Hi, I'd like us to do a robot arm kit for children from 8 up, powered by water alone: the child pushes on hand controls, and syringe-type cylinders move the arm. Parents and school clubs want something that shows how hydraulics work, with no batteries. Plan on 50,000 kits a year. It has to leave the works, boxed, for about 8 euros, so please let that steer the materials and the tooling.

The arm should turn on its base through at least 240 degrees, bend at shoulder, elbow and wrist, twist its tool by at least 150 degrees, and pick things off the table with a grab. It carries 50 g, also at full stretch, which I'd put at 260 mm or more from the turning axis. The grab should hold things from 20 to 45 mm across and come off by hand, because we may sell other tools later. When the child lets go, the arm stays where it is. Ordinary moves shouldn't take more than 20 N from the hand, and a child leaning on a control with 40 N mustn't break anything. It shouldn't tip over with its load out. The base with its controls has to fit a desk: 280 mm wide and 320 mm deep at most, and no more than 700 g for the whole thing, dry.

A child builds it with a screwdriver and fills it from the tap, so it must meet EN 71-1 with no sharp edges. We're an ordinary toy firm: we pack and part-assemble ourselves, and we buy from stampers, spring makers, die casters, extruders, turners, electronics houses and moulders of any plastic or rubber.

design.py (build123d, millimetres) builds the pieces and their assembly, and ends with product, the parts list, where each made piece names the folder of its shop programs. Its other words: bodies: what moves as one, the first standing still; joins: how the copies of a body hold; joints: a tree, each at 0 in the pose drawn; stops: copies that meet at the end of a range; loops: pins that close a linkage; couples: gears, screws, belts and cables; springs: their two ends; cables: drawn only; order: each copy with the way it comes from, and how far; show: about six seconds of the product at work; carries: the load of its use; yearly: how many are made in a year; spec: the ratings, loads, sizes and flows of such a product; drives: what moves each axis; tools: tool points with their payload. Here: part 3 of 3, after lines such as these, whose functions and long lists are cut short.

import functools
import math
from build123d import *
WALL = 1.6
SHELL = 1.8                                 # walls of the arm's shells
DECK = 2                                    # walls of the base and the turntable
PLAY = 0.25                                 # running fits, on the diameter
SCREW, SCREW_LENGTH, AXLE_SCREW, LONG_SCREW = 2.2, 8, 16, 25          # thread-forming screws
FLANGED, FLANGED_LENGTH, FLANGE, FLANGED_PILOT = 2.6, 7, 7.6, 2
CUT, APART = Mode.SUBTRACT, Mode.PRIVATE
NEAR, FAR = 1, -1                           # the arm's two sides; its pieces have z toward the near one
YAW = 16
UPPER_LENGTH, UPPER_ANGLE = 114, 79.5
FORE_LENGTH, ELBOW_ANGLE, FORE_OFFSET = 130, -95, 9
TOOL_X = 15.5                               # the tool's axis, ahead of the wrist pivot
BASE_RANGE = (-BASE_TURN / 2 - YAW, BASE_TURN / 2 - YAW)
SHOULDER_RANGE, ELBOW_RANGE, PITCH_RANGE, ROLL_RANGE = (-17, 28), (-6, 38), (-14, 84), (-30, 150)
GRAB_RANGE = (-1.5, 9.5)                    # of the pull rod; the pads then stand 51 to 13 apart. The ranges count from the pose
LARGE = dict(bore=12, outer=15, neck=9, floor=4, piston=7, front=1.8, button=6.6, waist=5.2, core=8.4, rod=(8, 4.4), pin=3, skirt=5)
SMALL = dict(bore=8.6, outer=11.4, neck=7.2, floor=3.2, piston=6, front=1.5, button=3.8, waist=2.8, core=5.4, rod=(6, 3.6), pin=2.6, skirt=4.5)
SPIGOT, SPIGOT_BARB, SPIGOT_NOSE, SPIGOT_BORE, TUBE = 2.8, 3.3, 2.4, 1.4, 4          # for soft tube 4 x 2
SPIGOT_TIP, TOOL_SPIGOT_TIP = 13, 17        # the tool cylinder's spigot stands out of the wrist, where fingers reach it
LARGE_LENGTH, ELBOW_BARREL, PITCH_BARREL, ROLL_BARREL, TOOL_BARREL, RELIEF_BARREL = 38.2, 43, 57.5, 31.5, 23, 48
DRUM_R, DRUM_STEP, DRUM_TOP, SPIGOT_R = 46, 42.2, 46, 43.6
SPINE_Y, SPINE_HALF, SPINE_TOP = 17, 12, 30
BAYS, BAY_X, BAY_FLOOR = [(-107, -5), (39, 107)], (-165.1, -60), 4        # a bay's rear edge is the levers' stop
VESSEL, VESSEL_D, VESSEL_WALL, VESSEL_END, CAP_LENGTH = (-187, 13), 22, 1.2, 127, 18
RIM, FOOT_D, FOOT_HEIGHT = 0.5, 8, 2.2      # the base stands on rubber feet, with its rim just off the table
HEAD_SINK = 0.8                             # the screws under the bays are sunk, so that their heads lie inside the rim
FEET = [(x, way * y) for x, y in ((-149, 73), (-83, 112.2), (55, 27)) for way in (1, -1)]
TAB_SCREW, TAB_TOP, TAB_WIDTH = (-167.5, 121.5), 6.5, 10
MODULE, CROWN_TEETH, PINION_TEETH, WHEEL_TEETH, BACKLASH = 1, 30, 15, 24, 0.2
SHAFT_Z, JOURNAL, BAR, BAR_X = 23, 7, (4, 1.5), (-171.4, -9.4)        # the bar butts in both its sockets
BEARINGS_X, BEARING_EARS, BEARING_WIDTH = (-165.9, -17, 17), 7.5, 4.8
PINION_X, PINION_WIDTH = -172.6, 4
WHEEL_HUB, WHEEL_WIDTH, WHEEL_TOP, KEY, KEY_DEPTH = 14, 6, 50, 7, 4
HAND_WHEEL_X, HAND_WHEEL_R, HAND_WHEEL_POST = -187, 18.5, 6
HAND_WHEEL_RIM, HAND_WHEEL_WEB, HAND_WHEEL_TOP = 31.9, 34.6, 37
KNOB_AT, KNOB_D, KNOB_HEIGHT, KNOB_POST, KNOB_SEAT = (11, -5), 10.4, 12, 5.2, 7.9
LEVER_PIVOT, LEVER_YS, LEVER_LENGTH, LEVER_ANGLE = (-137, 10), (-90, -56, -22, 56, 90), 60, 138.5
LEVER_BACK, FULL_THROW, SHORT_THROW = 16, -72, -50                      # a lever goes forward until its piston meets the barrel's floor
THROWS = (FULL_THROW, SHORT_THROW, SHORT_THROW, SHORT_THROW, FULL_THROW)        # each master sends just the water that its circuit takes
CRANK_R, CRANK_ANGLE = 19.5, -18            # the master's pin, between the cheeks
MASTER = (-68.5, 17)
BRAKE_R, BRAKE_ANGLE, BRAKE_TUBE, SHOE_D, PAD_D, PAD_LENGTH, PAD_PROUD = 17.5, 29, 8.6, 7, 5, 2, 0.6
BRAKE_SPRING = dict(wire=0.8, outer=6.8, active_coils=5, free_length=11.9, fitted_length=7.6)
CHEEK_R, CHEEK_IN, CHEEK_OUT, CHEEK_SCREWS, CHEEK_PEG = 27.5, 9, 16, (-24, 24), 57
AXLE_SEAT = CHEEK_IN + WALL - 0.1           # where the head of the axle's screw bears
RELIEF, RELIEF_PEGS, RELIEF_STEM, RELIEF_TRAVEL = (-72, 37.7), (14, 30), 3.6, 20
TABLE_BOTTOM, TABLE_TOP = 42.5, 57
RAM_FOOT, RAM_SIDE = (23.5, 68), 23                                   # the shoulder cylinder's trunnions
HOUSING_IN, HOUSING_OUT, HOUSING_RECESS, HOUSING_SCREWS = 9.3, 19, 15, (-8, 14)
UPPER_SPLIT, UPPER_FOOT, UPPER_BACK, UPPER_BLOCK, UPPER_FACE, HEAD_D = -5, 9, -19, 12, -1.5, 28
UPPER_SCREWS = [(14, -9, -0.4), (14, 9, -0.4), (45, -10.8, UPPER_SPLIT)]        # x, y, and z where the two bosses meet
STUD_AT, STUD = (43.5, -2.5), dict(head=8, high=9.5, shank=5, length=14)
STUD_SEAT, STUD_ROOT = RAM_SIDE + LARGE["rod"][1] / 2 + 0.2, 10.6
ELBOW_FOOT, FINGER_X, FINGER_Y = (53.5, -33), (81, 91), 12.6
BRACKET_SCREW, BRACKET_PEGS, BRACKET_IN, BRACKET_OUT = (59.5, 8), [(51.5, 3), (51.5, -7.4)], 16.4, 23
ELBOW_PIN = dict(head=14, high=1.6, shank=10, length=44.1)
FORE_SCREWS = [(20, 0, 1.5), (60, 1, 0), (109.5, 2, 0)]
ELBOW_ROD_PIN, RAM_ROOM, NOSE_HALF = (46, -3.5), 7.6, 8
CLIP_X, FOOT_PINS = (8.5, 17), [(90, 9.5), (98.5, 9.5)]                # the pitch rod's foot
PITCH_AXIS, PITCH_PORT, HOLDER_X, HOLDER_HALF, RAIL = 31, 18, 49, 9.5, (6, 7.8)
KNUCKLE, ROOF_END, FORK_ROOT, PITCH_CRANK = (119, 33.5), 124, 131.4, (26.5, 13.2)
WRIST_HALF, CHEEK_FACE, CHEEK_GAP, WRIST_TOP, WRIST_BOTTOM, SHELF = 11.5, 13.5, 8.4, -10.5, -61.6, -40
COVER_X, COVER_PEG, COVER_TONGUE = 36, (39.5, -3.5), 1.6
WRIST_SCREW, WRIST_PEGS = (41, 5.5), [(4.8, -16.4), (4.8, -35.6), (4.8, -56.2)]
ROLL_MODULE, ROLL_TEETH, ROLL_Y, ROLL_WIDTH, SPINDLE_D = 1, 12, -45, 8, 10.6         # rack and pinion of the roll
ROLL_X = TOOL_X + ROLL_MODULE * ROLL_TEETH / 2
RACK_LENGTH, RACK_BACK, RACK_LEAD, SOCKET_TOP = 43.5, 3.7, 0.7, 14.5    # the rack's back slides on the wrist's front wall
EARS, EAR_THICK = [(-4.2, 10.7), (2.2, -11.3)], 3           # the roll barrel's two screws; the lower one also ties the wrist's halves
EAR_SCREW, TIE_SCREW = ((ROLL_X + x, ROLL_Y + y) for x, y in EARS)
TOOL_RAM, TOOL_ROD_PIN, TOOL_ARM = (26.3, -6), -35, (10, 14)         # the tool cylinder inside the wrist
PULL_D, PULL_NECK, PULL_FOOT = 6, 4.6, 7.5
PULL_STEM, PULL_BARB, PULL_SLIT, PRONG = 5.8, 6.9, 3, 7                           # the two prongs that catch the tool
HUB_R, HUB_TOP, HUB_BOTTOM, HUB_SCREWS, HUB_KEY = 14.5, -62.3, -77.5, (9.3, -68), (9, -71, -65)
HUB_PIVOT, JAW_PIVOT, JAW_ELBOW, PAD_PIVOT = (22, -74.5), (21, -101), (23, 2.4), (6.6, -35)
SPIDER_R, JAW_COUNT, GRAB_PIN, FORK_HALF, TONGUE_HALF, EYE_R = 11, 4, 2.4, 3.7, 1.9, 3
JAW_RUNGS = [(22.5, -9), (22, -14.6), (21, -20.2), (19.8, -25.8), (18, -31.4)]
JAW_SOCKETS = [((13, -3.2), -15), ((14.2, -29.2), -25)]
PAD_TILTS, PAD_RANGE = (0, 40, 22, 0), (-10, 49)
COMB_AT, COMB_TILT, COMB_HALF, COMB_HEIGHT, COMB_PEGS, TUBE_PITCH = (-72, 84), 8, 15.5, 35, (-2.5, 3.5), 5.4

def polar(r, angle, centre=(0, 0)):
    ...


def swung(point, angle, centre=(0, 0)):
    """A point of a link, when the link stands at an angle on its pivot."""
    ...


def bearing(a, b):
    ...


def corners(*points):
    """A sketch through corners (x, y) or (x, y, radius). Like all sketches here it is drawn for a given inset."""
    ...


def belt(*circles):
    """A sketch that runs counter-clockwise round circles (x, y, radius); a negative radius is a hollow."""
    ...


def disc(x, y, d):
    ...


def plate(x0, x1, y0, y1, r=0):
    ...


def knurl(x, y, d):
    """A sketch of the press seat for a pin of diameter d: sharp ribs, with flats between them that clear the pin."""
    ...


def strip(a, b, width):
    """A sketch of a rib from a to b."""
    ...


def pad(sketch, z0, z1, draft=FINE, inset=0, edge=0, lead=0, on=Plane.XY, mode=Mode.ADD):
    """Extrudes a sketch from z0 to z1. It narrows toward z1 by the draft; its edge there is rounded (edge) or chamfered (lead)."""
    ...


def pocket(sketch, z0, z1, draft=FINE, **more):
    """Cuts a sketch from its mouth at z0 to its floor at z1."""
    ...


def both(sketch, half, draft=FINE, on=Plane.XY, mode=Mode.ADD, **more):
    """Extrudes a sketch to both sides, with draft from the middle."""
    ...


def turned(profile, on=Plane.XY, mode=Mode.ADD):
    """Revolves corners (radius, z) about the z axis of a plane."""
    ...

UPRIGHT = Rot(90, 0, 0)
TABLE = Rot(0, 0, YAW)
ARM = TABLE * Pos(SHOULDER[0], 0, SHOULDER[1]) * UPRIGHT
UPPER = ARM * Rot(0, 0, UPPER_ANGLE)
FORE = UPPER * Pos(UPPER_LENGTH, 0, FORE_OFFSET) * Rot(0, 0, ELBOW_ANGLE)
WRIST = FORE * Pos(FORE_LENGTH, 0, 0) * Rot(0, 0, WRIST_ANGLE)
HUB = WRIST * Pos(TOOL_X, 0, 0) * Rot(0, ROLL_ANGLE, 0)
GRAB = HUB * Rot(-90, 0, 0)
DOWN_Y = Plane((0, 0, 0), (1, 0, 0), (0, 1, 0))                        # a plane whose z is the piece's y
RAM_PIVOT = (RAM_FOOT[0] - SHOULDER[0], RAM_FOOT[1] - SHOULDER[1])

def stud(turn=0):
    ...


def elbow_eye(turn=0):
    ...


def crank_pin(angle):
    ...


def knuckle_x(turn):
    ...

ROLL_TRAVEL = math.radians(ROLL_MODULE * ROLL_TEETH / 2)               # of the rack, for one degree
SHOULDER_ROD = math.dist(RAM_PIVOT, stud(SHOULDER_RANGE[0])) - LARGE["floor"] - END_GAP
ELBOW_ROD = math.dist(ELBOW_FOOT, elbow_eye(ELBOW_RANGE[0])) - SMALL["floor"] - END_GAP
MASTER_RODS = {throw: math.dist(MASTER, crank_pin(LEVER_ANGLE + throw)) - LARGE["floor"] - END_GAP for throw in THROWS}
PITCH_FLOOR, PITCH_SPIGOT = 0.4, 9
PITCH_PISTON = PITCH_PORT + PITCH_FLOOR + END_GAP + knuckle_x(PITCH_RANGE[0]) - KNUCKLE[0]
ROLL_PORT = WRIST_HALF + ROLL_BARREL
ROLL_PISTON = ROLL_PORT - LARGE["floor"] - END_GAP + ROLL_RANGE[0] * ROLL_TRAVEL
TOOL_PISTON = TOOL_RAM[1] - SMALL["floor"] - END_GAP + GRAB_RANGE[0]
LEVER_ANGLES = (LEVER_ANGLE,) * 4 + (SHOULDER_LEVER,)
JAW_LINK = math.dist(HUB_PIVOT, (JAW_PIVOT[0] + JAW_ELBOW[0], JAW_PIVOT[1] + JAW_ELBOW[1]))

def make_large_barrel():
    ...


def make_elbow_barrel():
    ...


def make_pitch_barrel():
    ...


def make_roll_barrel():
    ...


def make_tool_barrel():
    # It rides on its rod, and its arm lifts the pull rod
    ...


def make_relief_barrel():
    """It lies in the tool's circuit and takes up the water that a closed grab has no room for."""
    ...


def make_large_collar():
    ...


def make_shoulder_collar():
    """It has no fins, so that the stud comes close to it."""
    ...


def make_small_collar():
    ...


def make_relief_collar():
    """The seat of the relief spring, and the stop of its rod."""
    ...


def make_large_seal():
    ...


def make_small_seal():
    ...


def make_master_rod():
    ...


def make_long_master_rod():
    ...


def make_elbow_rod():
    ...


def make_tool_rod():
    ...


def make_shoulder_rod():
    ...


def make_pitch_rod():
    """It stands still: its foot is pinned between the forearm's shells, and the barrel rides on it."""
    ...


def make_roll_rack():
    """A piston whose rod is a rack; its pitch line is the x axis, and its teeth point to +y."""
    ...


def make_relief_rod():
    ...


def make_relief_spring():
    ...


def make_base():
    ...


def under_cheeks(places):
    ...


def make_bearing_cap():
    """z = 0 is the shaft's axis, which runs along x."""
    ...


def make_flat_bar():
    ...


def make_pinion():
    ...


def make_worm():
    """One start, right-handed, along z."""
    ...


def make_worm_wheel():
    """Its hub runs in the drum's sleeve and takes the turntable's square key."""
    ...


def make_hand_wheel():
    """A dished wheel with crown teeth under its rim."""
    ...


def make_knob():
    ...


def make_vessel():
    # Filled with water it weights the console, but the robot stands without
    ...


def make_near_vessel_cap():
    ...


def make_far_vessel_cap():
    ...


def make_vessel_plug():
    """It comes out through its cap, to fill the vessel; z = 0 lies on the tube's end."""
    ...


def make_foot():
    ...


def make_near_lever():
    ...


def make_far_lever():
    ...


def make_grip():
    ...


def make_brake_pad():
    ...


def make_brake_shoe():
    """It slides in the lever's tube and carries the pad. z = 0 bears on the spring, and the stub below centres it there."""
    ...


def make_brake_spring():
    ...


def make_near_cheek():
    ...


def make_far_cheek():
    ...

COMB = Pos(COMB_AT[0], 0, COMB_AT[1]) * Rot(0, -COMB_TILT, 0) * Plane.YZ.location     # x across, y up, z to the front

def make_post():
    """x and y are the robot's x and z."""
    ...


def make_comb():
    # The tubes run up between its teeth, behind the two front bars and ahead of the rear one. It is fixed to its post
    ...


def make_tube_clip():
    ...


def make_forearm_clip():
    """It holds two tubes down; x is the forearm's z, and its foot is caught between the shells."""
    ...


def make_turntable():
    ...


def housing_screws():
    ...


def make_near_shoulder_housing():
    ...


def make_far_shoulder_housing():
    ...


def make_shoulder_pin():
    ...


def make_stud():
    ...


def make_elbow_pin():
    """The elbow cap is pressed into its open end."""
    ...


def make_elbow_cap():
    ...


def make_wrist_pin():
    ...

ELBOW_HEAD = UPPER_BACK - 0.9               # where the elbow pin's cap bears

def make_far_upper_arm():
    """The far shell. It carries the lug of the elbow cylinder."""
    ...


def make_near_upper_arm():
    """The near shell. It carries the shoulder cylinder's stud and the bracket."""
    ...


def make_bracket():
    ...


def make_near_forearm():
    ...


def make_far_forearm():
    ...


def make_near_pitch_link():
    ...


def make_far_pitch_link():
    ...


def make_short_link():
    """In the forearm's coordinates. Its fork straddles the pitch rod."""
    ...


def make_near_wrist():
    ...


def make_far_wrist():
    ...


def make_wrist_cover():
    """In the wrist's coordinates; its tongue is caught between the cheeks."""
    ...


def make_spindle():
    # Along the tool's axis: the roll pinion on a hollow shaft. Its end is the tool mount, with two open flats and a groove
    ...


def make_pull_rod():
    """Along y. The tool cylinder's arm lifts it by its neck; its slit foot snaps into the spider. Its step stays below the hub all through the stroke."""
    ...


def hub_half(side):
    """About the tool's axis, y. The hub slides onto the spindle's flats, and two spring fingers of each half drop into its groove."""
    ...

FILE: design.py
def make_near_hub():
    return hub_half(NEAR)


def make_far_hub():
    return hub_half(FAR)


def make_spider():
    r, z = JAW_PIVOT
    cheek = corners((SPIDER_R - 1.6, z - EYE_R + 0.1), (r + EYE_R, z - EYE_R + 0.1, EYE_R - 0.2), (r + EYE_R, z + EYE_R - 0.1, EYE_R - 0.2),
                    (SPIDER_R - 1.6, z + EYE_R - 0.1))
    with BuildPart() as spider:
        both(disc(0, 0, 2 * SPIDER_R), EYE_R, on=Plane.XY.offset(z))
        with PolarLocations(0, JAW_COUNT):
            for way in (1, -1):
                add(both(cheek, 5, 0, on=Plane.XZ, mode=APART)
                    & both(plate(0, 30, way * (TONGUE_HALF + 0.15), way * FORK_HALF), 4, on=Plane.XY.offset(z), mode=APART))
            pad(plate(SPIDER_R - 1.6, r - EYE_R - 1, -FORK_HALF + 0.5, FORK_HALF - 0.5), z + EYE_R - 1.8, z + EYE_R - 0.6, 0)
            both(knurl(r, z, GRAB_PIN), 5, 0, on=Plane.XZ, mode=CUT)
        pocket(disc(0, 0, 2 * SPIDER_R), z - EYE_R, z + EYE_R - WALL, inset=WALL)
        pad(disc(0, 0, PULL_FOOT + 3), z + EYE_R - 1, z - WALL)
        pocket(disc(0, 0, PULL_FOOT + PLAY), z + EYE_R, z, 0)
        pocket(disc(0, 0, PULL_FOOT + PLAY), z + EYE_R - 0.4, z + EYE_R, -45)
        pocket(disc(0, 0, PULL_STEM + 0.2), z, z - WALL, 0)
    return spider.part


def make_jaw():
    """About its pivot on the spider; x points outward."""
    claw = corners((2, 2.6), (19, 0.2), (24, -4.5, 1), (23.3, -18, 30), (19.8, -32.5, 20), (14, -42.8, 0.5), (8.6, -30, 0.6), (12.6, -21.5, 9), (11.6, -8.5, 9),
                   (5.5, -3.6, 6), (1, -2.8))
    windows = [((13.2, -7.8), (20.9, -7.8), (20.3, -14.4), (13.8, -14.4)), ((13.9, -16), (20.1, -16), (18.4, -25.2), (13.8, -23))]
    recesses = [((6.2, 0.9), (9.9, 0.4), (9, -4)), ((17, -1.6), (19, -1.6), (22.6, -5), (22.5, -6.4), (17.4, -6.4)),
                ((12.4, -33.8), (16.2, -36), (14.2, -39.4))]
    with BuildPart() as jaw:
        both(claw, FORK_HALF - 0.2)
        for at in ((0, 0), JAW_ELBOW):
            both(disc(*at, 2 * EYE_R + 0.7), 5, 0, mode=CUT)
        both(belt((0, 0, EYE_R - 0.2), (6, -0.6, 2.4)), TONGUE_HALF, 0)
        both(belt((20.5, -3, 2.6), (*JAW_ELBOW, EYE_R - 0.2)), TONGUE_HALF, 0)
        both(belt((*PAD_PIVOT, 2.4), (12, -35.5, 1.4)), TONGUE_HALF, 0)
        for window in windows:
            for side in (NEAR, FAR):
                pocket(corners(*((x, y, 0.5) for x, y in window)), side * FORK_HALF, 0)
        for (x, y), angle in JAW_SOCKETS:                                           # square sockets, with a frame on one face and a peg on the other
            square = lambda size: corners(*(polar(size / math.sqrt(2), angle + 45 + 90 * k, (x, y)) for k in range(4)))
            pad(square(5.2), FORK_HALF - 1, FORK_HALF + 0.3, 0)
            pad(square(4.8), 1 - FORK_HALF, -FORK_HALF - 2.6, lead=0.2)
            for face, size in ((FORK_HALF + 0.3, 3.2), (-FORK_HALF - 2.6, 2.8)):
                pocket(square(size), face, 0)
        for recess in recesses:
            for side in (NEAR, FAR):
                pocket(corners(*recess), side * FORK_HALF, side * 0.9)
        for at in ((0, 0), JAW_ELBOW):
            both(disc(*at, GRAB_PIN + PLAY), 3, 0, mode=CUT)
        both(knurl(*PAD_PIVOT, GRAB_PIN), 3, 0, mode=CUT)
        for x, y in JAW_RUNGS:                                                     # the ladder on its back
            both(plate(x, 30, y - 2.2, y + 2.2), FORK_HALF - 1.5, 0, mode=CUT)
    return jaw.part


def make_jaw_link():
    with BuildPart() as link:
        for way in (1, -1):
            pad(plate(0, JAW_LINK, -2.1, 2.1), way * (TONGUE_HALF + 0.15), way * FORK_HALF, 0)
            for x in (0, JAW_LINK):
                pad(disc(x, 0, 2 * EYE_R), way * (TONGUE_HALF + 0.15), way * FORK_HALF, 0)
        both(plate(5.5, JAW_LINK - 5.5, -0.6, 0.8), 3, 0)
        turns = [(6.2 + k * (JAW_LINK - 12.4) / 4, 2.3 * (-1) ** k) for k in range(5)]
        for a, b in zip(turns, turns[1:]):
            pad(strip(a, b, 1), 0, 1.9, 0, on=DOWN_Y)
        for x in (0, JAW_LINK):
            both(knurl(x, 0, GRAB_PIN), 5, 0, mode=CUT)
    return link.part


def make_jaw_pad():
    """About its pin; it rocks to lie flat on what it grips."""
    with BuildPart() as shoe:
        both(corners((-4.2, -8.5, 1.6), (0.2, -8.5, 1.6), (2.6, 0, 5), (0.2, 8.5, 1.6), (-4.2, 8.5, 1.6)), FORK_HALF, edge=0.6)
        both(corners((-2.7, -3.4), (4, -5.4), (4, 5.4), (-2.7, 3.4)), TONGUE_HALF + 0.15, 0, mode=CUT)
        both(disc(0, 0, GRAB_PIN + PLAY), 5, 0, mode=CUT)
    return shoe.part


def make_grab_pin():
    with BuildPart() as pin:
        both(disc(0, 0, GRAB_PIN), FORK_HALF, 0, lead=0.25)
    return pin.part


# ---------------------------------------------------------------- bought screws
def pan_screw(length):
    with BuildPart() as screw:
        turned([(0, -length), (0.2, -length), (SCREW / 2, 1.76 - length), (SCREW / 2, 0), (2.1, 0), (2.1, 1.06), (1.4, 1.83), (0, 1.83)])
        cross_recess(1.83)
    return screw.part


def make_screw():
    return pan_screw(SCREW_LENGTH)


def make_axle_screw():
    return pan_screw(AXLE_SCREW)


def make_long_screw():
    return pan_screw(LONG_SCREW)


def make_flanged_screw():
    with BuildPart() as screw:
        turned([(0, -FLANGED_LENGTH), (0.8, -FLANGED_LENGTH), (FLANGED / 2, 0.8 - FLANGED_LENGTH), (FLANGED / 2, 0), (FLANGE / 2, 0), (FLANGE / 2, 0.6),
                (2.4, 0.6), (2.4, 2.2, 0.8), (0, 2.2)])
        cross_recess(2.2)
    return screw.part


def cross_recess(top):
    with PolarLocations(0, 2, angular_range=180):
        pocket(plate(-1.1, 1.1, -0.25, 0.25), top, top - 0.9, 0)


# ---------------------------------------------------------------- where the copies stand
OVER, TO_X = Rot(180, 0, 0), Rot(0, 90, 0)
LEVERS = range(1, len(LEVER_YS) + 1)
JAWS = range(1, JAW_COUNT + 1)
SETS = [Pos(LEVER_PIVOT[0], y, LEVER_PIVOT[1]) * UPRIGHT for y in LEVER_YS]
HANDLES = [place * Rot(0, 0, angle) for place, angle in zip(SETS, LEVER_ANGLES)]
BRAKES = [place * Pos(*polar(BRAKE_R, BRAKE_ANGLE)) for place in HANDLES]
SHOES = [place * turn for place in BRAKES for turn in (Location(), OVER)]
MASTERS = [Pos(MASTER[0], y, MASTER[1]) * UPRIGHT * Rot(0, 0, bearing(MASTER, crank_pin(angle))) * OVER for y, angle in zip(LEVER_YS, LEVER_ANGLES)]
MASTER_PISTONS = [place * Pos(math.dist(MASTER, crank_pin(angle)) - MASTER_RODS[throw], 0) for place, angle, throw in zip(MASTERS, LEVER_ANGLES, THROWS)]
SHOULDER_RAM = ARM * Pos(*RAM_PIVOT, RAM_SIDE) * Rot(0, 0, bearing(RAM_PIVOT, stud()))
SHOULDER_PISTON = SHOULDER_RAM * Pos(math.dist(RAM_PIVOT, stud()) - SHOULDER_ROD, 0)
ELBOW_RAM = UPPER * Pos(*ELBOW_FOOT, FORE_OFFSET) * Rot(0, 0, bearing(ELBOW_FOOT, elbow_eye()))
ELBOW_PISTON = ELBOW_RAM * Pos(math.dist(ELBOW_FOOT, elbow_eye()) - ELBOW_ROD, 0)
PITCH_RAM, PITCH_ROD = FORE * Pos(PITCH_PORT, PITCH_AXIS), FORE * Pos(PITCH_PISTON, PITCH_AXIS)
ROLL_RAM = WRIST * Pos(ROLL_X, ROLL_Y, ROLL_PORT) * TO_X
RACK = WRIST * Plane((ROLL_X, ROLL_Y, ROLL_PISTON), (0, 0, -1), (0, 1, 0)).location
TOOL_CYLINDER = WRIST * Plane((*TOOL_RAM, 0), (0, -1, 0), (1, 0, 0)).location
TOOL_ROD = WRIST * Pos(TOOL_RAM[0], TOOL_PISTON) * Rot(0, 0, -90)

RELIEF_RAM = Pos(RELIEF[0], SPINE_Y, RELIEF[1]) * UPRIGHT * Rot(0, 180, 0)
RELIEF_PISTON = RELIEF_RAM * Pos(LARGE["floor"], 0)
SHAFT = Pos(0, SPINE_Y, SHAFT_Z) * Rot(YAW % (360 / WHEEL_TEETH) * WHEEL_TEETH, 0, 0) * TO_X
HAND_WHEEL = Pos(HAND_WHEEL_X, SPINE_Y, 0)
KNOB = HAND_WHEEL * Pos(*KNOB_AT, HAND_WHEEL_TOP + 0.1)
FINGERS = [GRAB * Rot(0, 0, 360 * k / JAW_COUNT) * UPRIGHT for k in range(JAW_COUNT)]
CLAWS = [place * Pos(*JAW_PIVOT) for place in FINGERS]
LINKS = [place * Pos(*HUB_PIVOT) * Rot(0, 0, bearing(HUB_PIVOT, swung(JAW_ELBOW, 0, JAW_PIVOT))) for place in FINGERS]
PADS = [place * Pos(*PAD_PIVOT) * Rot(0, 0, tilt) for place, tilt in zip(CLAWS, PAD_TILTS)]
# The clips hang on the tubes alone, which slide through them; one counts with the frame and one with the upper arm
CLIPS = [Plane((-82, 0, 171), (0, 1, -0.3), (0.1, 0.3, 1)).location,
         Plane((-52, -3, 208), (0.2, 1, -0.35), (0.95, 0.1, 0.83)).location]   # x across the tubes, z along them
SCREWS = {                                  # each with z pointing out of its hole
    "lever sets": [Pos(x, y, BAY_FLOOR - DECK + HEAD_SINK) * OVER for x, y in under_cheeks(CHEEK_SCREWS)],
    "bearings": [Pos(x, SPINE_Y + way * BEARING_EARS, SHAFT_Z - 3) * OVER for x in BEARINGS_X for way in (1, -1)],
    "vessel": [Pos(TAB_SCREW[0], -side * TAB_SCREW[1], TAB_TOP - WALL) * OVER for side in (NEAR, FAR)],
    "housings": [TABLE * Pos(x, y, TABLE_TOP - DECK) * OVER for x, y in housing_screws()],
    "upper arm": [UPPER * Pos(x, y, split + WALL) for x, y, split in UPPER_SCREWS],
    "bracket": [UPPER * Pos(*BRACKET_SCREW, UPPER_FACE + WALL)],
    "forearm": [FORE * Pos(x, y, split + WALL) for x, y, split in FORE_SCREWS],
    "wrist": [WRIST * Pos(*WRIST_SCREW, COVER_TONGUE + WALL)],
    "roll barrel": [WRIST * Pos(*EAR_SCREW, SOCKET_TOP + EAR_THICK)],
    "hub": [HUB * Pos(way * HUB_SCREWS[0], HUB_SCREWS[1], WALL) for way in (1, -1)],
}

if __name__ == "__main__":
    large_barrel, master_collar, large_seal, master_rod = make_large_barrel(), make_large_collar(), make_large_seal(), make_master_rod()
    small_collar, small_seal, bearing_cap, tube_clip = make_small_collar(), make_small_seal(), make_bearing_cap(), make_tube_clip()
    near_lever, far_lever, near_cheek, far_cheek, grip = make_near_lever(), make_far_lever(), make_near_cheek(), make_far_cheek(), make_grip()
    brake_pad, brake_spring, shoulder_pin, wrist_pin = make_brake_pad(), make_brake_spring(), make_shoulder_pin(), make_wrist_pin()
    long_master_rod, brake_shoe, axle_screw, vessel_plug, foot = make_long_master_rod(), make_brake_shoe(), make_axle_screw(), make_vessel_plug(), make_foot()
    jaw, jaw_link, jaw_pad, grab_pin, screw, flanged_screw = make_jaw(), make_jaw_link(), make_jaw_pad(), make_grab_pin(), make_screw(), make_flanged_screw()
    assembly = Compound(children=[
        Location() * make_base(),  # Base-1
        Pos(VESSEL[0], 0, VESSEL[1]) * UPRIGHT * make_vessel(),  # Vessel-1
        Pos(VESSEL[0], -VESSEL_END, VESSEL[1]) * UPRIGHT * make_near_vessel_cap(),  # Near vessel cap-1
        Pos(VESSEL[0], VESSEL_END, VESSEL[1]) * UPRIGHT * make_far_vessel_cap(),  # Far vessel cap-1
        *[Pos(VESSEL[0], 0, VESSEL[1]) * UPRIGHT * turn * Pos(0, 0, VESSEL_END - SHELL) * vessel_plug for turn in (Location(), OVER)],  # Vessel plug
        *[Pos(x, y, FOOT_HEIGHT) * foot for x, y in FEET],  # Foot
        UPRIGHT * make_post(),  # Post-1
        COMB * make_comb(),  # Comb-1
        *[place * tube_clip for place in CLIPS],  # Tube clip
        HAND_WHEEL * make_hand_wheel(),  # Hand wheel-1
        KNOB * make_knob(),  # Knob-1
        SHAFT * Pos(0, 0, PINION_X) * make_pinion(),  # Pinion-1
        SHAFT * Pos(0, BAR[1] / 2, BAR_X[0]) * UPRIGHT * make_flat_bar(),  # Flat bar-1
        SHAFT * make_worm(),  # Worm-1
        *[Pos(x, SPINE_Y, SHAFT_Z) * bearing_cap for x in BEARINGS_X],  # Bearing cap
        TABLE * make_worm_wheel(),  # Worm wheel-1
        *[place * near_cheek for place in SETS],  # Near cheek
        *[place * far_cheek for place in SETS],  # Far cheek
        *[place * near_lever for place in HANDLES],  # Near lever
        *[place * far_lever for place in HANDLES],  # Far lever
        *[place * Pos(LEVER_LENGTH, 0) * grip for place in HANDLES],  # Grip
        *[place * Pos(0, 0, -BRAKE_SPRING["fitted_length"] / 2) * brake_spring for place in BRAKES],  # Brake spring
        *[place * Pos(0, 0, BRAKE_SPRING["fitted_length"] / 2) * brake_shoe for place in SHOES],  # Brake shoe
        *[place * Pos(0, 0, CHEEK_IN - PAD_LENGTH) * brake_pad for place in SHOES],  # Brake pad
        *[place * Pos(0, 0, AXLE_SEAT) * axle_screw for place in SETS],  # Axle screw
        *[place * large_barrel for place in MASTERS + [SHOULDER_RAM]],  # Large barrel
        *[place * Pos(LARGE_LENGTH, 0) * TO_X * master_collar for place in MASTERS],  # Large collar
        SHOULDER_RAM * UPRIGHT * Pos(LARGE_LENGTH, 0) * TO_X * make_shoulder_collar(),  # Shoulder collar-1
        *[place * TO_X * large_seal for place in MASTER_PISTONS + [SHOULDER_PISTON, RACK, RELIEF_PISTON]],  # Large seal
        *[place * master_rod for place, throw in zip(MASTER_PISTONS, THROWS) if throw == FULL_THROW],  # Master rod
        *[place * long_master_rod for place, throw in zip(MASTER_PISTONS, THROWS) if throw == SHORT_THROW],  # Long master rod
        *[place * TO_X * small_collar for place in (ELBOW_RAM * Pos(ELBOW_BARREL, 0) * UPRIGHT, TOOL_CYLINDER * Pos(TOOL_BARREL, 0))],  # Small collar
        RELIEF_RAM * Pos(RELIEF_BARREL, 0) * TO_X * make_relief_collar(),  # Relief collar-1
        *[place * TO_X * small_seal for place in (ELBOW_PISTON, TOOL_ROD, PITCH_ROD)],  # Small seal
        RELIEF_RAM * make_relief_barrel(),  # Relief barrel-1
        RELIEF_PISTON * make_relief_rod(),  # Relief rod-1
        RELIEF_PISTON * Pos(LARGE["piston"], 0) * TO_X * make_relief_spring(),  # Relief spring-1
        TABLE * make_turntable(),  # Turntable-1
        ARM * make_near_shoulder_housing(),  # Near shoulder housing-1
        ARM * make_far_shoulder_housing(),  # Far shoulder housing-1
        *[ARM * turn * Pos(0, 0, HOUSING_RECESS + 0.1) * shoulder_pin for turn in (Location(), OVER)],  # Shoulder pin
        SHOULDER_PISTON * make_shoulder_rod(),  # Shoulder rod-1
        UPPER * make_far_upper_arm(),  # Far upper arm-1
        UPPER * make_near_upper_arm(),  # Near upper arm-1
        UPPER * Pos(*STUD_AT, STUD_SEAT) * make_stud(),  # Stud-1
        UPPER * make_bracket(),  # Bracket-1
        UPPER * Pos(UPPER_LENGTH, 0, ELBOW_HEAD) * OVER * make_elbow_pin(),  # Elbow pin-1
        UPPER * Pos(UPPER_LENGTH, 0, ELBOW_HEAD + ELBOW_PIN["length"]) * make_elbow_cap(),  # Elbow cap-1
        ELBOW_RAM * make_elbow_barrel(),  # Elbow barrel-1
        ELBOW_PISTON * make_elbow_rod(),  # Elbow rod-1
        FORE * make_near_forearm(),  # Near forearm-1
        FORE * make_far_forearm(),  # Far forearm-1
        FORE * Pos(sum(CLIP_X) / 2, 0) * Rot(0, -90, 0) * make_forearm_clip(),  # Forearm clip-1
        PITCH_ROD * make_pitch_rod(),  # Pitch rod-1
        PITCH_RAM * make_pitch_barrel(),  # Pitch barrel-1
        FORE * make_near_pitch_link(),  # Near pitch link-1
        FORE * make_far_pitch_link(),  # Far pitch link-1
        FORE * make_short_link(),  # Short link-1
        *[WRIST * turn * Pos(0, 0, CHEEK_FACE + 0.1) * wrist_pin for turn in (Location(), OVER)],  # Wrist pin
        WRIST * make_near_wrist(),  # Near wrist-1
        WRIST * make_far_wrist(),  # Far wrist-1
        WRIST * make_wrist_cover(),  # Wrist cover-1
        ROLL_RAM * make_roll_barrel(),  # Roll barrel-1
        RACK * make_roll_rack(),  # Roll rack-1
        TOOL_CYLINDER * make_tool_barrel(),  # Tool barrel-1
        TOOL_ROD * make_tool_rod(),  # Tool rod-1
        GRAB * make_spindle(),  # Spindle-1
        HUB * make_pull_rod(),  # Pull rod-1
        HUB * make_near_hub(),  # Near hub-1
        HUB * make_far_hub(),  # Far hub-1
        GRAB * make_spider(),  # Spider-1
        *[place * jaw for place in CLAWS],  # Jaw
        *[place * jaw_link for place in LINKS],  # Jaw link
        *[place * jaw_pad for place in PADS],  # Jaw pad
        *[place * grab_pin for place in CLAWS + LINKS + [link * Pos(JAW_LINK, 0) for link in LINKS]],  # Grab pin
        *[place * grab_pin for place in PADS],  # Pad pin
        *[place * screw for places in SCREWS.values() for place in places],  # Screw
        WRIST * Pos(*TIE_SCREW, SOCKET_TOP + EAR_THICK) * make_long_screw(),  # Long screw-1
        TABLE * Pos(0, 0, WHEEL_TOP - KEY_DEPTH - WALL) * OVER * flanged_screw,  # Flanged screw-1
        HAND_WHEEL * Pos(0, 0, HAND_WHEEL_WEB + 0.2) * flanged_screw,  # Flanged screw-2
        KNOB * Pos(0, 0, KNOB_SEAT + 0.3) * flanged_screw,  # Flanged screw-3
        GRAB * Pos(0, 0, TOOL_RAM[1] - TOOL_ARM[0] + 0.1) * flanged_screw,  # Flanged screw-4
    ])


# ---------------------------------------------------------------- the product
X, Y, Z = (1, 0, 0), (0, 1, 0), (0, 0, 1)
BACK, DOWN = (-1, 0, 0), (0, 0, -1)
FLOOR = Location()


def at(frame, x=0, y=0, z=0):
    return [round(v, 3) for v in (frame * Pos(x, y, z)).position]


def way(frame, direction=Z):
    return [round(v, 5) for v in ((frame * Pos(*direction)).position - frame.position).normalized()]


def screws(group):
    first = sum(len(SCREWS[name]) for name in list(SCREWS)[:list(SCREWS).index(group)])
    return [f"Screw-{first + k + 1}" for k in range(len(SCREWS[group]))]


def hinge(name, on, moves, frame, span=None, **more):
    return {"name": name, "type": "hinge", "on": on, "moves": moves, "at": at(frame), "axis": way(frame), **({"range": list(span)} if span else {}), **more}


def slide(name, on, moves, frame, span, direction=X, **more):
    return {"name": name, "type": "slide", "on": on, "moves": moves, "at": at(frame), "axis": way(frame, direction), "range": [round(v, 2) for v in span],
            **more}


def loop(first, second, frame):
    return {"between": [first, second], "at": at(frame), "axis": way(frame)}


def put(copies, frame=FLOOR, direction=Z, travel=40, **more):
    return {"put": [copies] if isinstance(copies, str) else copies, "from": way(frame, direction), "travel": travel, **more}


def drive_in(group):
    return put(screws(group), SCREWS[group][0], Z, 30)


def cylinder(name, frame, rod, seal_copy, barrel, collar_copy=None, spring=None):
    steps = [{"put": [rod]}, put(seal_copy, frame, BACK, 10), put(barrel, frame, BACK, 65)]
    return {"group": name, "steps": steps + [put(copy, frame, X, 80) for copy in (spring, collar_copy) if copy]}


def master_rod_copy(k):
    throw = THROWS[k - 1]
    return f"{'Master rod' if throw == FULL_THROW else 'Long master rod'}-{THROWS[:k].count(throw)}"


def lever_set(k):
    """Each shoe enters its tube before the spring is pressed, and the axle's screw keeps the set together."""
    frame, near, far = HANDLES[k - 1], 2 * k - 1, 2 * k
    return [cylinder(f"master {k}", MASTERS[k - 1], master_rod_copy(k), f"Large seal-{k}", f"Large barrel-{k}", f"Large collar-{k}"),
            *({"group": f"brake {n}", "steps": [{"put": [f"Brake shoe-{n}"]}, put(f"Brake pad-{n}", SHOES[n - 1], Z, 5)]} for n in (near, far)),
            {"group": f"lever set {k}", "steps": [
                {"put": [f"Near lever-{k}"]}, put(f"@master {k}", frame, DOWN, 25), put(f"Far lever-{k}", frame, DOWN, 20), put(f"Grip-{k}", frame, X, 15),
                put(f"@brake {far}", frame, DOWN, 10), put(f"Far cheek-{k}", frame, DOWN, 15), put(f"Brake spring-{k}", frame, Z, 20),
                put(f"@brake {near}", frame, Z, 10), put(f"Near cheek-{k}", frame, Z, 15), put(f"Axle screw-{k}", frame, Z, 30)]},
            put(f"@lever set {k}")]


def lever_span(k):
    """The ends of a lever's range, from where it stands."""
    return [LEVER_ANGLE - LEVER_ANGLES[k - 1] + end for end in (THROWS[k - 1], LEVER_BACK)]


def grab_pin_copy(row, k):
    """Rows: 0 in the spider, 1 at the hub, 2 at the jaw's elbow, 3 at its tip."""
    return f"Grab pin-{row * JAW_COUNT + k}" if row < 3 else f"Pad pin-{k}"


def stroke(length, span):
    return [length(turn) - length(0) for turn in span]


def line(d, finish, points):
    """Each point is (body, frame, place, direction)."""
    return {"d": d, "finish": finish, "through": [[body, at(frame, *place), way(frame, direction)] for body, frame, place, direction in points]}


def water(k, tubes, slave):
    inside = lambda body, frame, place, direction: (body, frame, tuple(Vector(place).normalized() * 2), direction)
    points = [point for tube in tubes for point in (inside(*tube[0]), *tube, inside(*tube[-1]))]
    return line(0.8, "clear", [(f"master rod {k}", MASTER_PISTONS[k - 1], (0, 0, 0), BACK), *points, slave])


def riser(k, *between):
    """A tube's way from its place in the console through the comb and both clips."""
    x, z = (k - 3) * TUBE_PITCH, -TUBE / 2 - 0.1
    return [*(("frame", FLOOR, *point) for point in between), ("frame", COMB, (x, -4, z), Y), ("frame", COMB, (x, COMB_HEIGHT, z), Y),
            ("frame", CLIPS[0], (x, 0, 0), Z), ("upper arm", CLIPS[1], (x, 0, 0), Z)]


def port(body, frame, out=1, tip=SPIGOT_TIP):
    return (body, frame, (0, tip, 0), (0, out, 0))


TUBES = [                                   # soft PVC, 4 x 2, for each lever; each end is pushed over its spigot's barb but drawn to the tip
    [[port("master barrel 1", MASTERS[0]), *riser(1, ((-76, -68, 45), (0, 1, 0.3)), ((-74, -30, 55), (0, 1, 0.5))),
      ("upper arm", TABLE, (-23, -8, 243), X), ("pitch link", FORE, (-8, 37, 0), (1, -0.5, 0)), ("pitch link", PITCH_RAM, (-PITCH_SPIGOT, 0, 0), X)]],
    [[port("master barrel 2", MASTERS[1]), *riser(2, ((-70, -35, 46), (0, 1, 0.7))),
      ("upper arm", UPPER, (122, 19, 1), (-1, -0.3, 0)), *(("upper arm", UPPER, (x, FINGER_Y, 0.6), BACK) for x in FINGER_X[::-1]),
      ("upper arm", UPPER, (68.5, 1, 4), (-0.3, -1, 0.3)), ("upper arm", UPPER, (61.5, -11.5, 7.8), (-0.75, -0.65, 0.25)),
      port("elbow barrel", ELBOW_RAM, -1)]],
    [[port("master barrel 3", MASTERS[2]), *riser(3, ((-70, -9, 55), (0, 0.6, 1))),
      ("forearm", FORE, (-14, 21, 5), (1, -0.3, 0)), ("forearm", FORE, (13, 15.5, 5.4), X), ("forearm", FORE, (45, 18.3, 8), X),
      ("forearm", FORE, (85, 18.6, 10.5), (1, 0.1, 0.05)),
      ("wrist", WRIST, (-2, 32, 17), (1, 0, 0.3)), ("wrist", WRIST, (26, 8, 33), (0.1, -1, 0.4)), port("wrist", ROLL_RAM, -1)]],
    [[port("master barrel 4", MASTERS[3]), ("frame", FLOOR, (-70, 44, 38), (0, -1, 0.1)), ("frame", RELIEF_RAM, (0, 0, SPIGOT_TIP), DOWN)],
     [port("frame", RELIEF_RAM), *riser(4),
      ("forearm", FORE, (-14, 21, -4), (1, -0.3, 0)), ("forearm", FORE, (13, 15.5, -4), X), ("forearm", FORE, (45, 18.3, -7), X),
      ("forearm", FORE, (85, 18.6, -10.5), (1, 0.1, -0.05)),
      ("wrist", WRIST, (-8, 28, -18), (1, -0.1, -0.3)), ("wrist", WRIST, (16, 6, -34), (0.7, -0.7, 0)),
      port("tool barrel", TOOL_CYLINDER, -1, TOOL_SPIGOT_TIP)]],
    [[port("master barrel 5", MASTERS[4]), *riser(5, ((-76, 68, 50), (0, -1, 0.3)), ((-74, 30, 60), (0, -1, 0.6))),
      ("upper arm", UPPER, (122, 19, 5), (-1, -0.3, 0)), *(("upper arm", UPPER, (x, FINGER_Y, 4.7), BACK) for x in FINGER_X[::-1]),
      ("upper arm", UPPER, (60, 19.5, 9), (-1, 0.3, 0.25)),
      ("turntable", TABLE, (-39, -19, 95), (-0.05, -0.2, -1)), ("turntable", TABLE, (-28, -23, 65), (0.6, 0, -1)), ("turntable", TABLE, (-8, -23, 53), X),
      port("shoulder barrel", SHOULDER_RAM, -1)]],
]
SLAVE_PISTONS = [(body, frame, (0, 0, 0), X) for body, frame in (("forearm", PITCH_ROD), ("elbow rod", ELBOW_PISTON), ("rack", RACK), ("wrist", TOOL_ROD),
    ("shoulder rod", SHOULDER_PISTON))]
PRESSURE, FULL_PRESSURE = 0.2, 1            # N/mm2 from 15 N on a lever, brake included, and from a child's full 40 N
SUCTION = 0.08                              # all that a lever can pull; weight lowers shoulder, elbow and wrist
RELIEF_PRESSURES = (0.12, 0.26)             # at which the relief piston starts, and has taken the master's whole stroke
SEAL_DRAG = 0.17                            # N for each mm of bore: both lips, with silicone oil and the water's pressure behind them
AREAS = (SMALL["bore"] / LARGE["bore"]) ** 2


def drive(joint, fixed, moving, size, arm, speed, rated=PRESSURE, peak=FULL_PRESSURE):
    gives = lambda pressure: round((pressure * math.pi * size["bore"] ** 2 / 4 - SEAL_DRAG * size["bore"]) * arm, 3)
    return {"joint": joint, "by": [fixed, moving], "rated": gives(rated), "peak": gives(peak), "speed": speed}


WHITE, DARK, BLUE, CLEAR_BLUE, BLACK = "#ece9e2 plastic", "#2f3032 plastic", "#1c62b4 plastic", "#10357f plastic", "black rubber"
MADE = {
    ("ABS", DARK): ["Base", "Near cheek", "Far cheek", "Bearing cap", "Near shoulder housing", "Far shoulder housing", "Near pitch link", "Far pitch link",
                    "Short link", "Near wrist", "Far wrist", "Near hub", "Far hub"],
    ("ABS", WHITE): ["Turntable", "Hand wheel", "Near lever", "Far lever", "Near upper arm", "Far upper arm", "Bracket", "Near forearm", "Far forearm",
                     "Wrist cover", "Spider", "Jaw", "Jaw link"],
    ("ABS", BLUE): ["Near vessel cap", "Far vessel cap", "Post", "Comb", "Knob", "Grip", "Forearm clip"],
    ("PP", BLUE): ["Tube clip"],
    ("PP", CLEAR_BLUE): ["Large barrel", "Elbow barrel", "Pitch barrel", "Roll barrel", "Tool barrel", "Relief barrel"],
    ("acetal (POM)", BLUE): ["Master rod", "Long master rod", "Shoulder rod", "Elbow rod", "Pitch rod", "Tool rod", "Relief rod", "Roll rack", "Pull rod",
                             "Pinion", "Worm wheel", "Shoulder pin", "Stud", "Elbow pin", "Elbow cap", "Wrist pin"],
    ("acetal (POM)", WHITE): ["Large collar", "Shoulder collar", "Small collar", "Relief collar", "Grab pin", "Brake shoe"],
    ("PA6", DARK): ["Worm"],
    ("PA6-GF30", DARK): ["Spindle"],
    ("rubber EPDM", BLACK): ["Large seal", "Small seal", "Brake pad"],
    ("TPE", BLACK): ["Jaw pad"],
    ("TPE", BLUE): ["Vessel plug"],
    ("PVC", "#1d5f86 plastic"): ["Vessel"],
    ("steel DC01", "zinc steel"): ["Flat bar"],
    ("stainless steel 304", "stainless steel"): ["Brake spring", "Relief spring"],
}
CRANKING = -WHEEL_TEETH * PINION_TEETH / CROWN_TEETH                       # turns of the hand wheel for one of the turntable
FOOT_COPIES = [f"Foot-{k + 1}" for k in range(len(FEET))]
CLEAR_OF_TABLE = {"elbow": 35, "pitch": 60}

product = {
    "name": "Hydraulic robot arm kit with four-jaw grab",
    "yearly": 50000,
    "pieces": {
        **{name: {"folder": name.lower().replace(" ", "_"), "material": material, "finish": finish} for (material, finish), names in MADE.items()
           for name in names},
        "Pad pin": {"folder": "grab_pin", "material": "acetal (POM)", "finish": DARK},
        "Screw": {"bought": f"TAPPING {SCREW}x{SCREW_LENGTH}"},
        "Foot": {"bought": f"FOOT {FOOT_D}x{FOOT_HEIGHT}", "finish": BLACK},
        "Axle screw": {"bought": f"TAPPING {SCREW}x{AXLE_SCREW}"},
        "Long screw": {"bought": f"TAPPING {SCREW}x{LONG_SCREW}"},
        "Flanged screw": {"bought": f"flanged thread-forming screw {FLANGED} x {FLANGED_LENGTH}, cross recess", "material": "steel", "finish": "zinc steel",
                          "grams": 0.6,
                          "threads": [{"male": True, "d": FLANGED, "pitch": -1.1, "from": [0, 0, 0], "to": [0, 0, -FLANGED_LENGTH]}]},
    },
    "bodies": {
        "frame": ["Base-1"],
        "hand wheel": ["Hand wheel-1", "Flanged screw-3"],
        "knob": ["Knob-1"],
        "worm shaft": ["Pinion-1", "Flat bar-1", "Worm-1"],
        "turntable": ["Turntable-1", "Worm wheel-1", "Flanged screw-1", "Near shoulder housing-1", "Far shoulder housing-1", *screws("housings")],
        "upper arm": ["Far upper arm-1", "Near upper arm-1", "Shoulder pin-1", "Shoulder pin-2", "Stud-1", "Bracket-1", "Elbow pin-1", "Elbow cap-1",
                      "Tube clip-2", *screws("upper arm"), *screws("bracket")],
        "shoulder barrel": ["Large barrel-6", "Shoulder collar-1"],
        "shoulder rod": ["Shoulder rod-1", "Large seal-6"],
        "forearm": ["Near forearm-1", "Far forearm-1", "Forearm clip-1", "Pitch rod-1", "Small seal-3", "Wrist pin-1", "Wrist pin-2", *screws("forearm")],
        "elbow barrel": ["Elbow barrel-1", "Small collar-1"],
        "elbow rod": ["Elbow rod-1", "Small seal-1"],
        "pitch link": ["Near pitch link-1", "Far pitch link-1", "Pitch barrel-1"],
        "short link": ["Short link-1"],
        "wrist": ["Near wrist-1", "Far wrist-1", "Wrist cover-1", "Roll barrel-1", "Tool rod-1", "Small seal-2", "Long screw-1",
                  *screws("wrist"), *screws("roll barrel")],
        "rack": ["Roll rack-1", "Large seal-7"],
        "tool barrel": ["Tool barrel-1", "Small collar-2"],
        "hub": ["Spindle-1", "Near hub-1", "Far hub-1", *screws("hub")],
        "spider": ["Spider-1", "Pull rod-1", "Flanged screw-4", *(grab_pin_copy(0, k) for k in JAWS)],
        **{f"jaw {k}": [f"Jaw-{k}", grab_pin_copy(3, k)] for k in JAWS},
        **{f"jaw link {k}": [f"Jaw link-{k}", grab_pin_copy(1, k), grab_pin_copy(2, k)] for k in JAWS},
        **{f"pad {k}": [f"Jaw pad-{k}"] for k in JAWS},
        **{f"lever {k}": [f"Near lever-{k}", f"Far lever-{k}", f"Grip-{k}", f"Brake spring-{k}",
                          *(f"Brake {name}-{n}" for name in ("shoe", "pad") for n in (2 * k - 1, 2 * k))] for k in LEVERS},
        **{f"master barrel {k}": [f"Large barrel-{k}", f"Large collar-{k}"] for k in LEVERS},
        **{f"master rod {k}": [master_rod_copy(k), f"Large seal-{k}"] for k in LEVERS},
        "relief piston": ["Relief rod-1", "Large seal-8"],
    },
    "joins": [
        *([a, b, "press"] for a, b in [
            ("Vessel-1", "Near vessel cap-1"), ("Vessel-1", "Far vessel cap-1"), ("Post-1", "Base-1"), ("Comb-1", "Post-1"), ("Relief barrel-1", "Base-1"),
            ("Flat bar-1", "Pinion-1"), ("Flat bar-1", "Worm-1"), ("Shoulder pin-1", "Near upper arm-1"), ("Shoulder pin-2", "Far upper arm-1"),
            ("Stud-1", "Near upper arm-1"), ("Elbow pin-1", "Far upper arm-1"), ("Elbow cap-1", "Elbow pin-1"), ("Wrist pin-1", "Near forearm-1"),
            ("Wrist pin-2", "Far forearm-1"), ("Near pitch link-1", "Far pitch link-1"), ("Near wrist-1", "Far wrist-1"),
            ("Vessel plug-1", "Vessel-1"), ("Vessel plug-2", "Vessel-1"), *((f"Brake pad-{n + 1}", f"Brake shoe-{n + 1}") for n in range(len(SHOES))),
            *((f"Near lever-{k}", f"Far lever-{k}") for k in LEVERS), *((f"Grip-{k}", f"Near lever-{k}") for k in LEVERS),
            *((grab_pin_copy(row, k), copy) for k in JAWS for row, copy in enumerate(("Spider-1", f"Jaw link-{k}", f"Jaw link-{k}", f"Jaw-{k}")))]),
        *([a, b, "snap"] for a, b in [
            *((f"Large collar-{k}", f"Large barrel-{k}") for k in LEVERS), *((f"Large seal-{k}", master_rod_copy(k)) for k in LEVERS),
            ("Shoulder collar-1", "Large barrel-6"), ("Small collar-1", "Elbow barrel-1"), ("Small collar-2", "Tool barrel-1"),
            ("Relief collar-1", "Relief barrel-1"), ("Large seal-6", "Shoulder rod-1"), ("Large seal-7", "Roll rack-1"), ("Large seal-8", "Relief rod-1"),
            ("Small seal-1", "Elbow rod-1"), ("Small seal-2", "Tool rod-1"), ("Small seal-3", "Pitch rod-1"),
            ("Near hub-1", "Spindle-1"), ("Far hub-1", "Spindle-1"), ("Spider-1", "Pull rod-1")]),
        *([copy, "Base-1", "glue"] for copy in FOOT_COPIES),                 # self-adhesive
    ],
    "joints": [
        hinge("base", "frame", "turntable", TABLE * Pos(0, 0, DRUM_TOP), BASE_RANGE, after=CLEAR_OF_TABLE),
        hinge("worm", "frame", "worm shaft", SHAFT),
        hinge("hand wheel", "frame", "hand wheel", HAND_WHEEL * Pos(0, 0, SPINE_TOP + 2)),
        hinge("knob", "hand wheel", "knob", KNOB * Pos(0, 0, 4)),
        hinge("shoulder", "turntable", "upper arm", ARM, SHOULDER_RANGE, after=CLEAR_OF_TABLE),
        hinge("shoulder barrel", "turntable", "shoulder barrel", SHOULDER_RAM),
        slide("shoulder piston", "shoulder barrel", "shoulder rod", SHOULDER_PISTON, stroke(lambda turn: math.dist(RAM_PIVOT, stud(turn)), SHOULDER_RANGE)),
        hinge("elbow", "upper arm", "forearm", FORE, ELBOW_RANGE, after={"shoulder": 15}),
        hinge("elbow barrel", "upper arm", "elbow barrel", ELBOW_RAM),
        slide("elbow piston", "elbow barrel", "elbow rod", ELBOW_PISTON, stroke(lambda turn: math.dist(ELBOW_FOOT, elbow_eye(turn)), ELBOW_RANGE)),
        hinge("pitch", "forearm", "wrist", WRIST, PITCH_RANGE, after={"elbow": 20}),
        slide("pitch piston", "forearm", "pitch link", PITCH_ROD, stroke(lambda turn: -knuckle_x(turn), PITCH_RANGE), BACK),
        hinge("short link", "pitch link", "short link", FORE * Pos(*KNUCKLE)),
        hinge("roll", "wrist", "hub", GRAB * Pos(0, 0, WRIST_BOTTOM), ROLL_RANGE),
        slide("roll piston", "wrist", "rack", RACK, stroke(lambda turn: turn * ROLL_TRAVEL, ROLL_RANGE)),
        slide("grab", "wrist", "tool barrel", TOOL_CYLINDER, GRAB_RANGE, BACK),
        slide("pull rod", "hub", "spider", GRAB * Pos(0, 0, WRIST_BOTTOM), GRAB_RANGE, Z),
        *(hinge(f"jaw {k}", "spider", f"jaw {k}", CLAWS[k - 1]) for k in JAWS),
        *(hinge(f"jaw link {k}", "hub", f"jaw link {k}", LINKS[k - 1]) for k in JAWS),
        *(hinge(f"pad {k}", f"jaw {k}", f"pad {k}", PADS[k - 1], [v - PAD_TILTS[k - 1] for v in PAD_RANGE], holds_by="load") for k in JAWS),
        *(hinge(f"lever {k}", "frame", f"lever {k}", SETS[k - 1], lever_span(k), holds_by=[f"Brake pad-{2 * k}", f"Far cheek-{k}"]) for k in LEVERS),
        *(hinge(f"master barrel {k}", "frame", f"master barrel {k}", MASTERS[k - 1]) for k in LEVERS),
        *(slide(f"master piston {k}", f"master barrel {k}", f"master rod {k}", MASTER_PISTONS[k - 1],
                stroke(lambda turn: math.dist(MASTER, crank_pin(LEVER_ANGLES[k - 1] + turn)), lever_span(k))) for k in LEVERS),
        # The relief piston yields to the water once the jaws have closed on something; lever 4 then goes on without the grab
        slide("relief", "frame", "relief piston", RELIEF_PISTON, (0, RELIEF_TRAVEL), holds_by="load"),
    ],
    "stops": [
        *({"joint": "base", "at": end, "between": ["Turntable-1", "Base-1"]} for end in BASE_RANGE),
        *({"joint": f"lever {k}", "at": lever_span(k)[1], "between": [f"Near lever-{k}", "Base-1"]} for k in LEVERS),
        {"joint": "relief", "at": RELIEF_TRAVEL, "between": ["Relief rod-1", "Relief collar-1"]},
    ],
    "loops": [
        loop("shoulder rod", "upper arm", UPPER * Pos(*STUD_AT, RAM_SIDE)),
        loop("elbow rod", "forearm", FORE * Pos(*ELBOW_ROD_PIN)),
        loop("short link", "wrist", WRIST * Pos(*PITCH_CRANK)),
        loop("spider", "tool barrel", GRAB * Pos(0, 0, TOOL_RAM[1] - sum(TOOL_ARM) / 2)),
        *(loop(f"jaw link {k}", f"jaw {k}", CLAWS[k - 1] * Pos(*JAW_ELBOW)) for k in JAWS),
        *(loop(f"master rod {k}", f"lever {k}", HANDLES[k - 1] * Pos(*polar(CRANK_R, CRANK_ANGLE))) for k in LEVERS),
    ],
    "couples": [
        {"follows": "worm", "drive": "hand wheel", "ratio": -CROWN_TEETH / PINION_TEETH, "between": ["Pinion-1", "Hand wheel-1"]},
        {"follows": "base", "drive": "worm", "ratio": 1 / WHEEL_TEETH, "between": ["Worm wheel-1", "Worm-1"]},
        {"follows": "roll piston", "drive": "roll", "ratio": ROLL_TRAVEL, "between": ["Roll rack-1", "Spindle-1"]},
        *({"follows": f"master piston {k}", "drive": slave, "ratio": -ratio, "cable": True} for k, (slave, ratio) in zip(LEVERS, [
            ("pitch piston", AREAS), ("elbow piston", AREAS), ("roll piston", 1), ("grab", AREAS), ("shoulder piston", 1)])),
    ],
    "springs": [{"copy": "Relief spring-1", "from": ["relief piston", at(RELIEF_PISTON, LARGE["piston"])], "to": ["frame", at(RELIEF_RAM, RELIEF_BARREL)]}],
    "drives": [                             # each on the shortest lever arm of its range
        drive("shoulder", "Large barrel-6", "Shoulder rod-1", LARGE, 0.027, 30),
        drive("elbow", "Elbow barrel-1", "Elbow rod-1", SMALL, 0.038, 30),
        drive("pitch", "Pitch rod-1", "Pitch barrel-1", SMALL, 0.019, 60),
        drive("roll", "Roll barrel-1", "Roll rack-1", LARGE, (ROLL_X - TOOL_X) / 1000, 120, rated=SUCTION),
        drive("grab", "Tool rod-1", "Tool barrel-1", SMALL, 1, 15, *RELIEF_PRESSURES),
    ],
    "carries": [{"on": ["Spider-1"], "newtons": 0.5}],
    "tools": [{"on": "Spider-1", "at": at(GRAB, 0, 0, JAW_PIVOT[1] + PAD_PIVOT[1]), "payload_kg": 0.05}],
    # There are no electrics. The supply is the hand: five closed water circuits, 0.2 MPa, each from its lever's master through one tube
    # to its slave (1 wrist pitch, 2 elbow, 3 wrist roll, 4 grab by way of the relief cylinder, 5 shoulder). The base is cranked.
    "cables": [
        *(line(TUBE, "#11579a plastic", tube) for tubes in TUBES for tube in tubes),
        *(water(k, tubes, slave) for k, tubes, slave in zip(LEVERS, TUBES, SLAVE_PISTONS)),
    ],
    "order": [
        {"put": ["Base-1"]},
        {"group": "turntable", "steps": [{"put": ["Turntable-1"]}, put(["Near shoulder housing-1", "Far shoulder housing-1"]), drive_in("housings")]},
        put("@turntable"), put("Worm wheel-1", FLOOR, DOWN, 55), put("Flanged screw-1", FLOOR, DOWN, 55),
        {"group": "worm shaft", "steps": [{"put": ["Flat bar-1"]}, put("Worm-1", FLOOR, X, 45), put("Pinion-1", FLOOR, BACK, 15)]},
        put("@worm shaft", FLOOR, DOWN),
        put([f"Bearing cap-{k + 1}" for k in range(len(BEARINGS_X))], FLOOR, DOWN), drive_in("bearings"),
        put(FOOT_COPIES, FLOOR, DOWN, 10),
        put("Hand wheel-1"), put("Flanged screw-2"), put("Knob-1"), put("Flanged screw-3"),
        # The vessel is filled between its first plug and its second
        {"group": "vessel", "steps": [{"put": ["Vessel-1"]}, put("Near vessel cap-1", UPRIGHT, Z), put("Far vessel cap-1", UPRIGHT, DOWN),
                                      put("Vessel plug-2", UPRIGHT, DOWN, 10), put("Vessel plug-1", UPRIGHT, Z, 10)]},
        put("@vessel", FLOOR, DOWN), drive_in("vessel"),
        *(step for k in LEVERS for step in lever_set(k)), drive_in("lever sets"),
        cylinder("relief", RELIEF_RAM, "Relief rod-1", "Large seal-8", "Relief barrel-1", "Relief collar-1", "Relief spring-1"), put("@relief"),
        {"group": "upper arm", "steps": [{"put": ["Far upper arm-1"]}, put("Near upper arm-1", UPPER), drive_in("upper arm"),
                                         put("Elbow pin-1", UPPER, DOWN, 50)]},

        put("@upper arm"), put("Shoulder pin-1", ARM), put("Shoulder pin-2", ARM, DOWN),
        # Each arm cylinder gets its tube before it is built in. Port upward, it is pumped through the tube in a cup of water until no air
        # comes, and the tube's free end is pinched shut
        cylinder("shoulder cylinder", SHOULDER_RAM, "Shoulder rod-1", "Large seal-6", "Large barrel-6", "Shoulder collar-1"),
        put("@shoulder cylinder", FLOOR, Z, 14, turn={"at": at(SHOULDER_RAM), "axis": way(ARM), "angle": 90 - bearing(RAM_PIVOT, stud())}),
        put("Stud-1", UPPER),
        cylinder("elbow cylinder", ELBOW_RAM, "Elbow rod-1", "Small seal-1", "Elbow barrel-1", "Small collar-1"),
        cylinder("pitch cylinder", PITCH_ROD, "Pitch rod-1", "Small seal-3", "Pitch barrel-1"),
        {"group": "forearm", "steps": [
            {"put": ["Near forearm-1"]}, put("@elbow cylinder", FORE, DOWN), put("@pitch cylinder", FORE, DOWN), put("Forearm clip-1", FORE, DOWN),
            put("Far forearm-1", FORE, DOWN), drive_in("forearm")]},
        put("@forearm", FORE, Z, 50), put("Elbow cap-1", FORE), put("Bracket-1", UPPER), drive_in("bracket"),
        cylinder("tool cylinder", TOOL_CYLINDER, "Tool rod-1", "Small seal-2", "Tool barrel-1", "Small collar-2"),
        {"group": "tool drive", "steps": [{"put": ["Pull rod-1"]}, put("Spindle-1", GRAB, Z, 70), put("@tool cylinder", GRAB), put("Flanged screw-4", GRAB)]},
        cylinder("roll cylinder", RACK, "Roll rack-1", "Large seal-7", "Roll barrel-1"),
        {"group": "fingers", "steps": [{"put": ["Spider-1"]}] + [step for k in JAWS for step in (
            put(f"Jaw-{k}", CLAWS[k - 1], X, 20), put(grab_pin_copy(0, k), CLAWS[k - 1], Z, 9), put(f"Jaw pad-{k}", PADS[k - 1], BACK, 8),
            put(grab_pin_copy(3, k), CLAWS[k - 1], Z, 9),
            put(f"Jaw link-{k}", LINKS[k - 1], BACK, 8), put(grab_pin_copy(2, k), CLAWS[k - 1], Z, 9))]},
        {"group": "grab", "steps": [{"put": ["Far hub-1"]}, put("Near hub-1", HUB), drive_in("hub"), put("@fingers", GRAB, DOWN),
                                    *(put(grab_pin_copy(1, k), CLAWS[k - 1], Z, 9) for k in JAWS)]},
        # The spindle's journals and the pull rod's screw get a drop of the kit's silicone oil
        {"group": "wrist", "steps": [
            {"put": ["Near wrist-1"]}, put("@tool drive", WRIST, DOWN), put(["Wrist cover-1", "Short link-1"], WRIST, DOWN), put("Far wrist-1", WRIST, DOWN),
            drive_in("wrist"),
            put("@roll cylinder", WRIST), drive_in("roll barrel"), put("Long screw-1", WRIST)]},
        put("@wrist", FORE, X, 50), put("Wrist pin-1", WRIST), put("Wrist pin-2", WRIST, DOWN), put("Far pitch link-1", FORE, DOWN),
        put("Near pitch link-1", FORE), put("@grab", GRAB, DOWN, 50),
        {"group": "tube guide", "steps": [{"put": ["Post-1"]}, put("Comb-1", COMB, DOWN, 10)]}, put("@tube guide", FLOOR, Z, 10),
        # Last the tubes are threaded through clips and comb, and pushed onto the masters' upright ports, which are filled to the brim
        put(["Tube clip-1", "Tube clip-2"], FLOOR, BACK),
    ],
    "show": [
        {"move": {"grab": 7}, "seconds": 0.7},
        {"move": {"shoulder": 16, "elbow": 22}, "seconds": 1},
        {"move": {"hand wheel": -70 * CRANKING, "pitch": 62}, "seconds": 1.3},
        {"move": {"roll": 110}, "seconds": 0.8},
        {"move": {"pitch": 0, "roll": 0, "shoulder": 0, "elbow": 2}, "seconds": 1.2},
        {"move": {"grab": 0}, "seconds": 0.5},
        {"move": {"hand wheel": 0, "elbow": 0}, "seconds": 1},
    ],
    "spec": {
        "grams": 600,
        "size": [None, 260, None],
        "loads": [{"in": copy, "bar": 10 * FULL_PRESSURE} for copy in (*(f"Large barrel-{k}" for k in (*LEVERS, 6)), "Elbow barrel-1", "Pitch barrel-1",
            "Roll barrel-1", "Tool barrel-1", "Relief barrel-1")]
        + [{"in": "Vessel-1", "bar": 0.1}],             # it is in no circuit, and bears only its own water
        "flows": [{"of": "water", "bar": 10 * PRESSURE, "in": at(barrel, 0, tip - 0.5), "out": at(barrel, 2), "bore": 1.2}
                  for barrel, tip in (*((place, SPIGOT_TIP) for place in (SHOULDER_RAM, ELBOW_RAM, ROLL_RAM, MASTERS[0])), (TOOL_CYLINDER, TOOL_SPIGOT_TIP))]
        + [{"of": "water", "bar": 10 * PRESSURE, "in": at(PITCH_RAM, 0.5 - PITCH_SPIGOT), "out": at(PITCH_RAM, 2), "bore": 1.2}],
    },
}
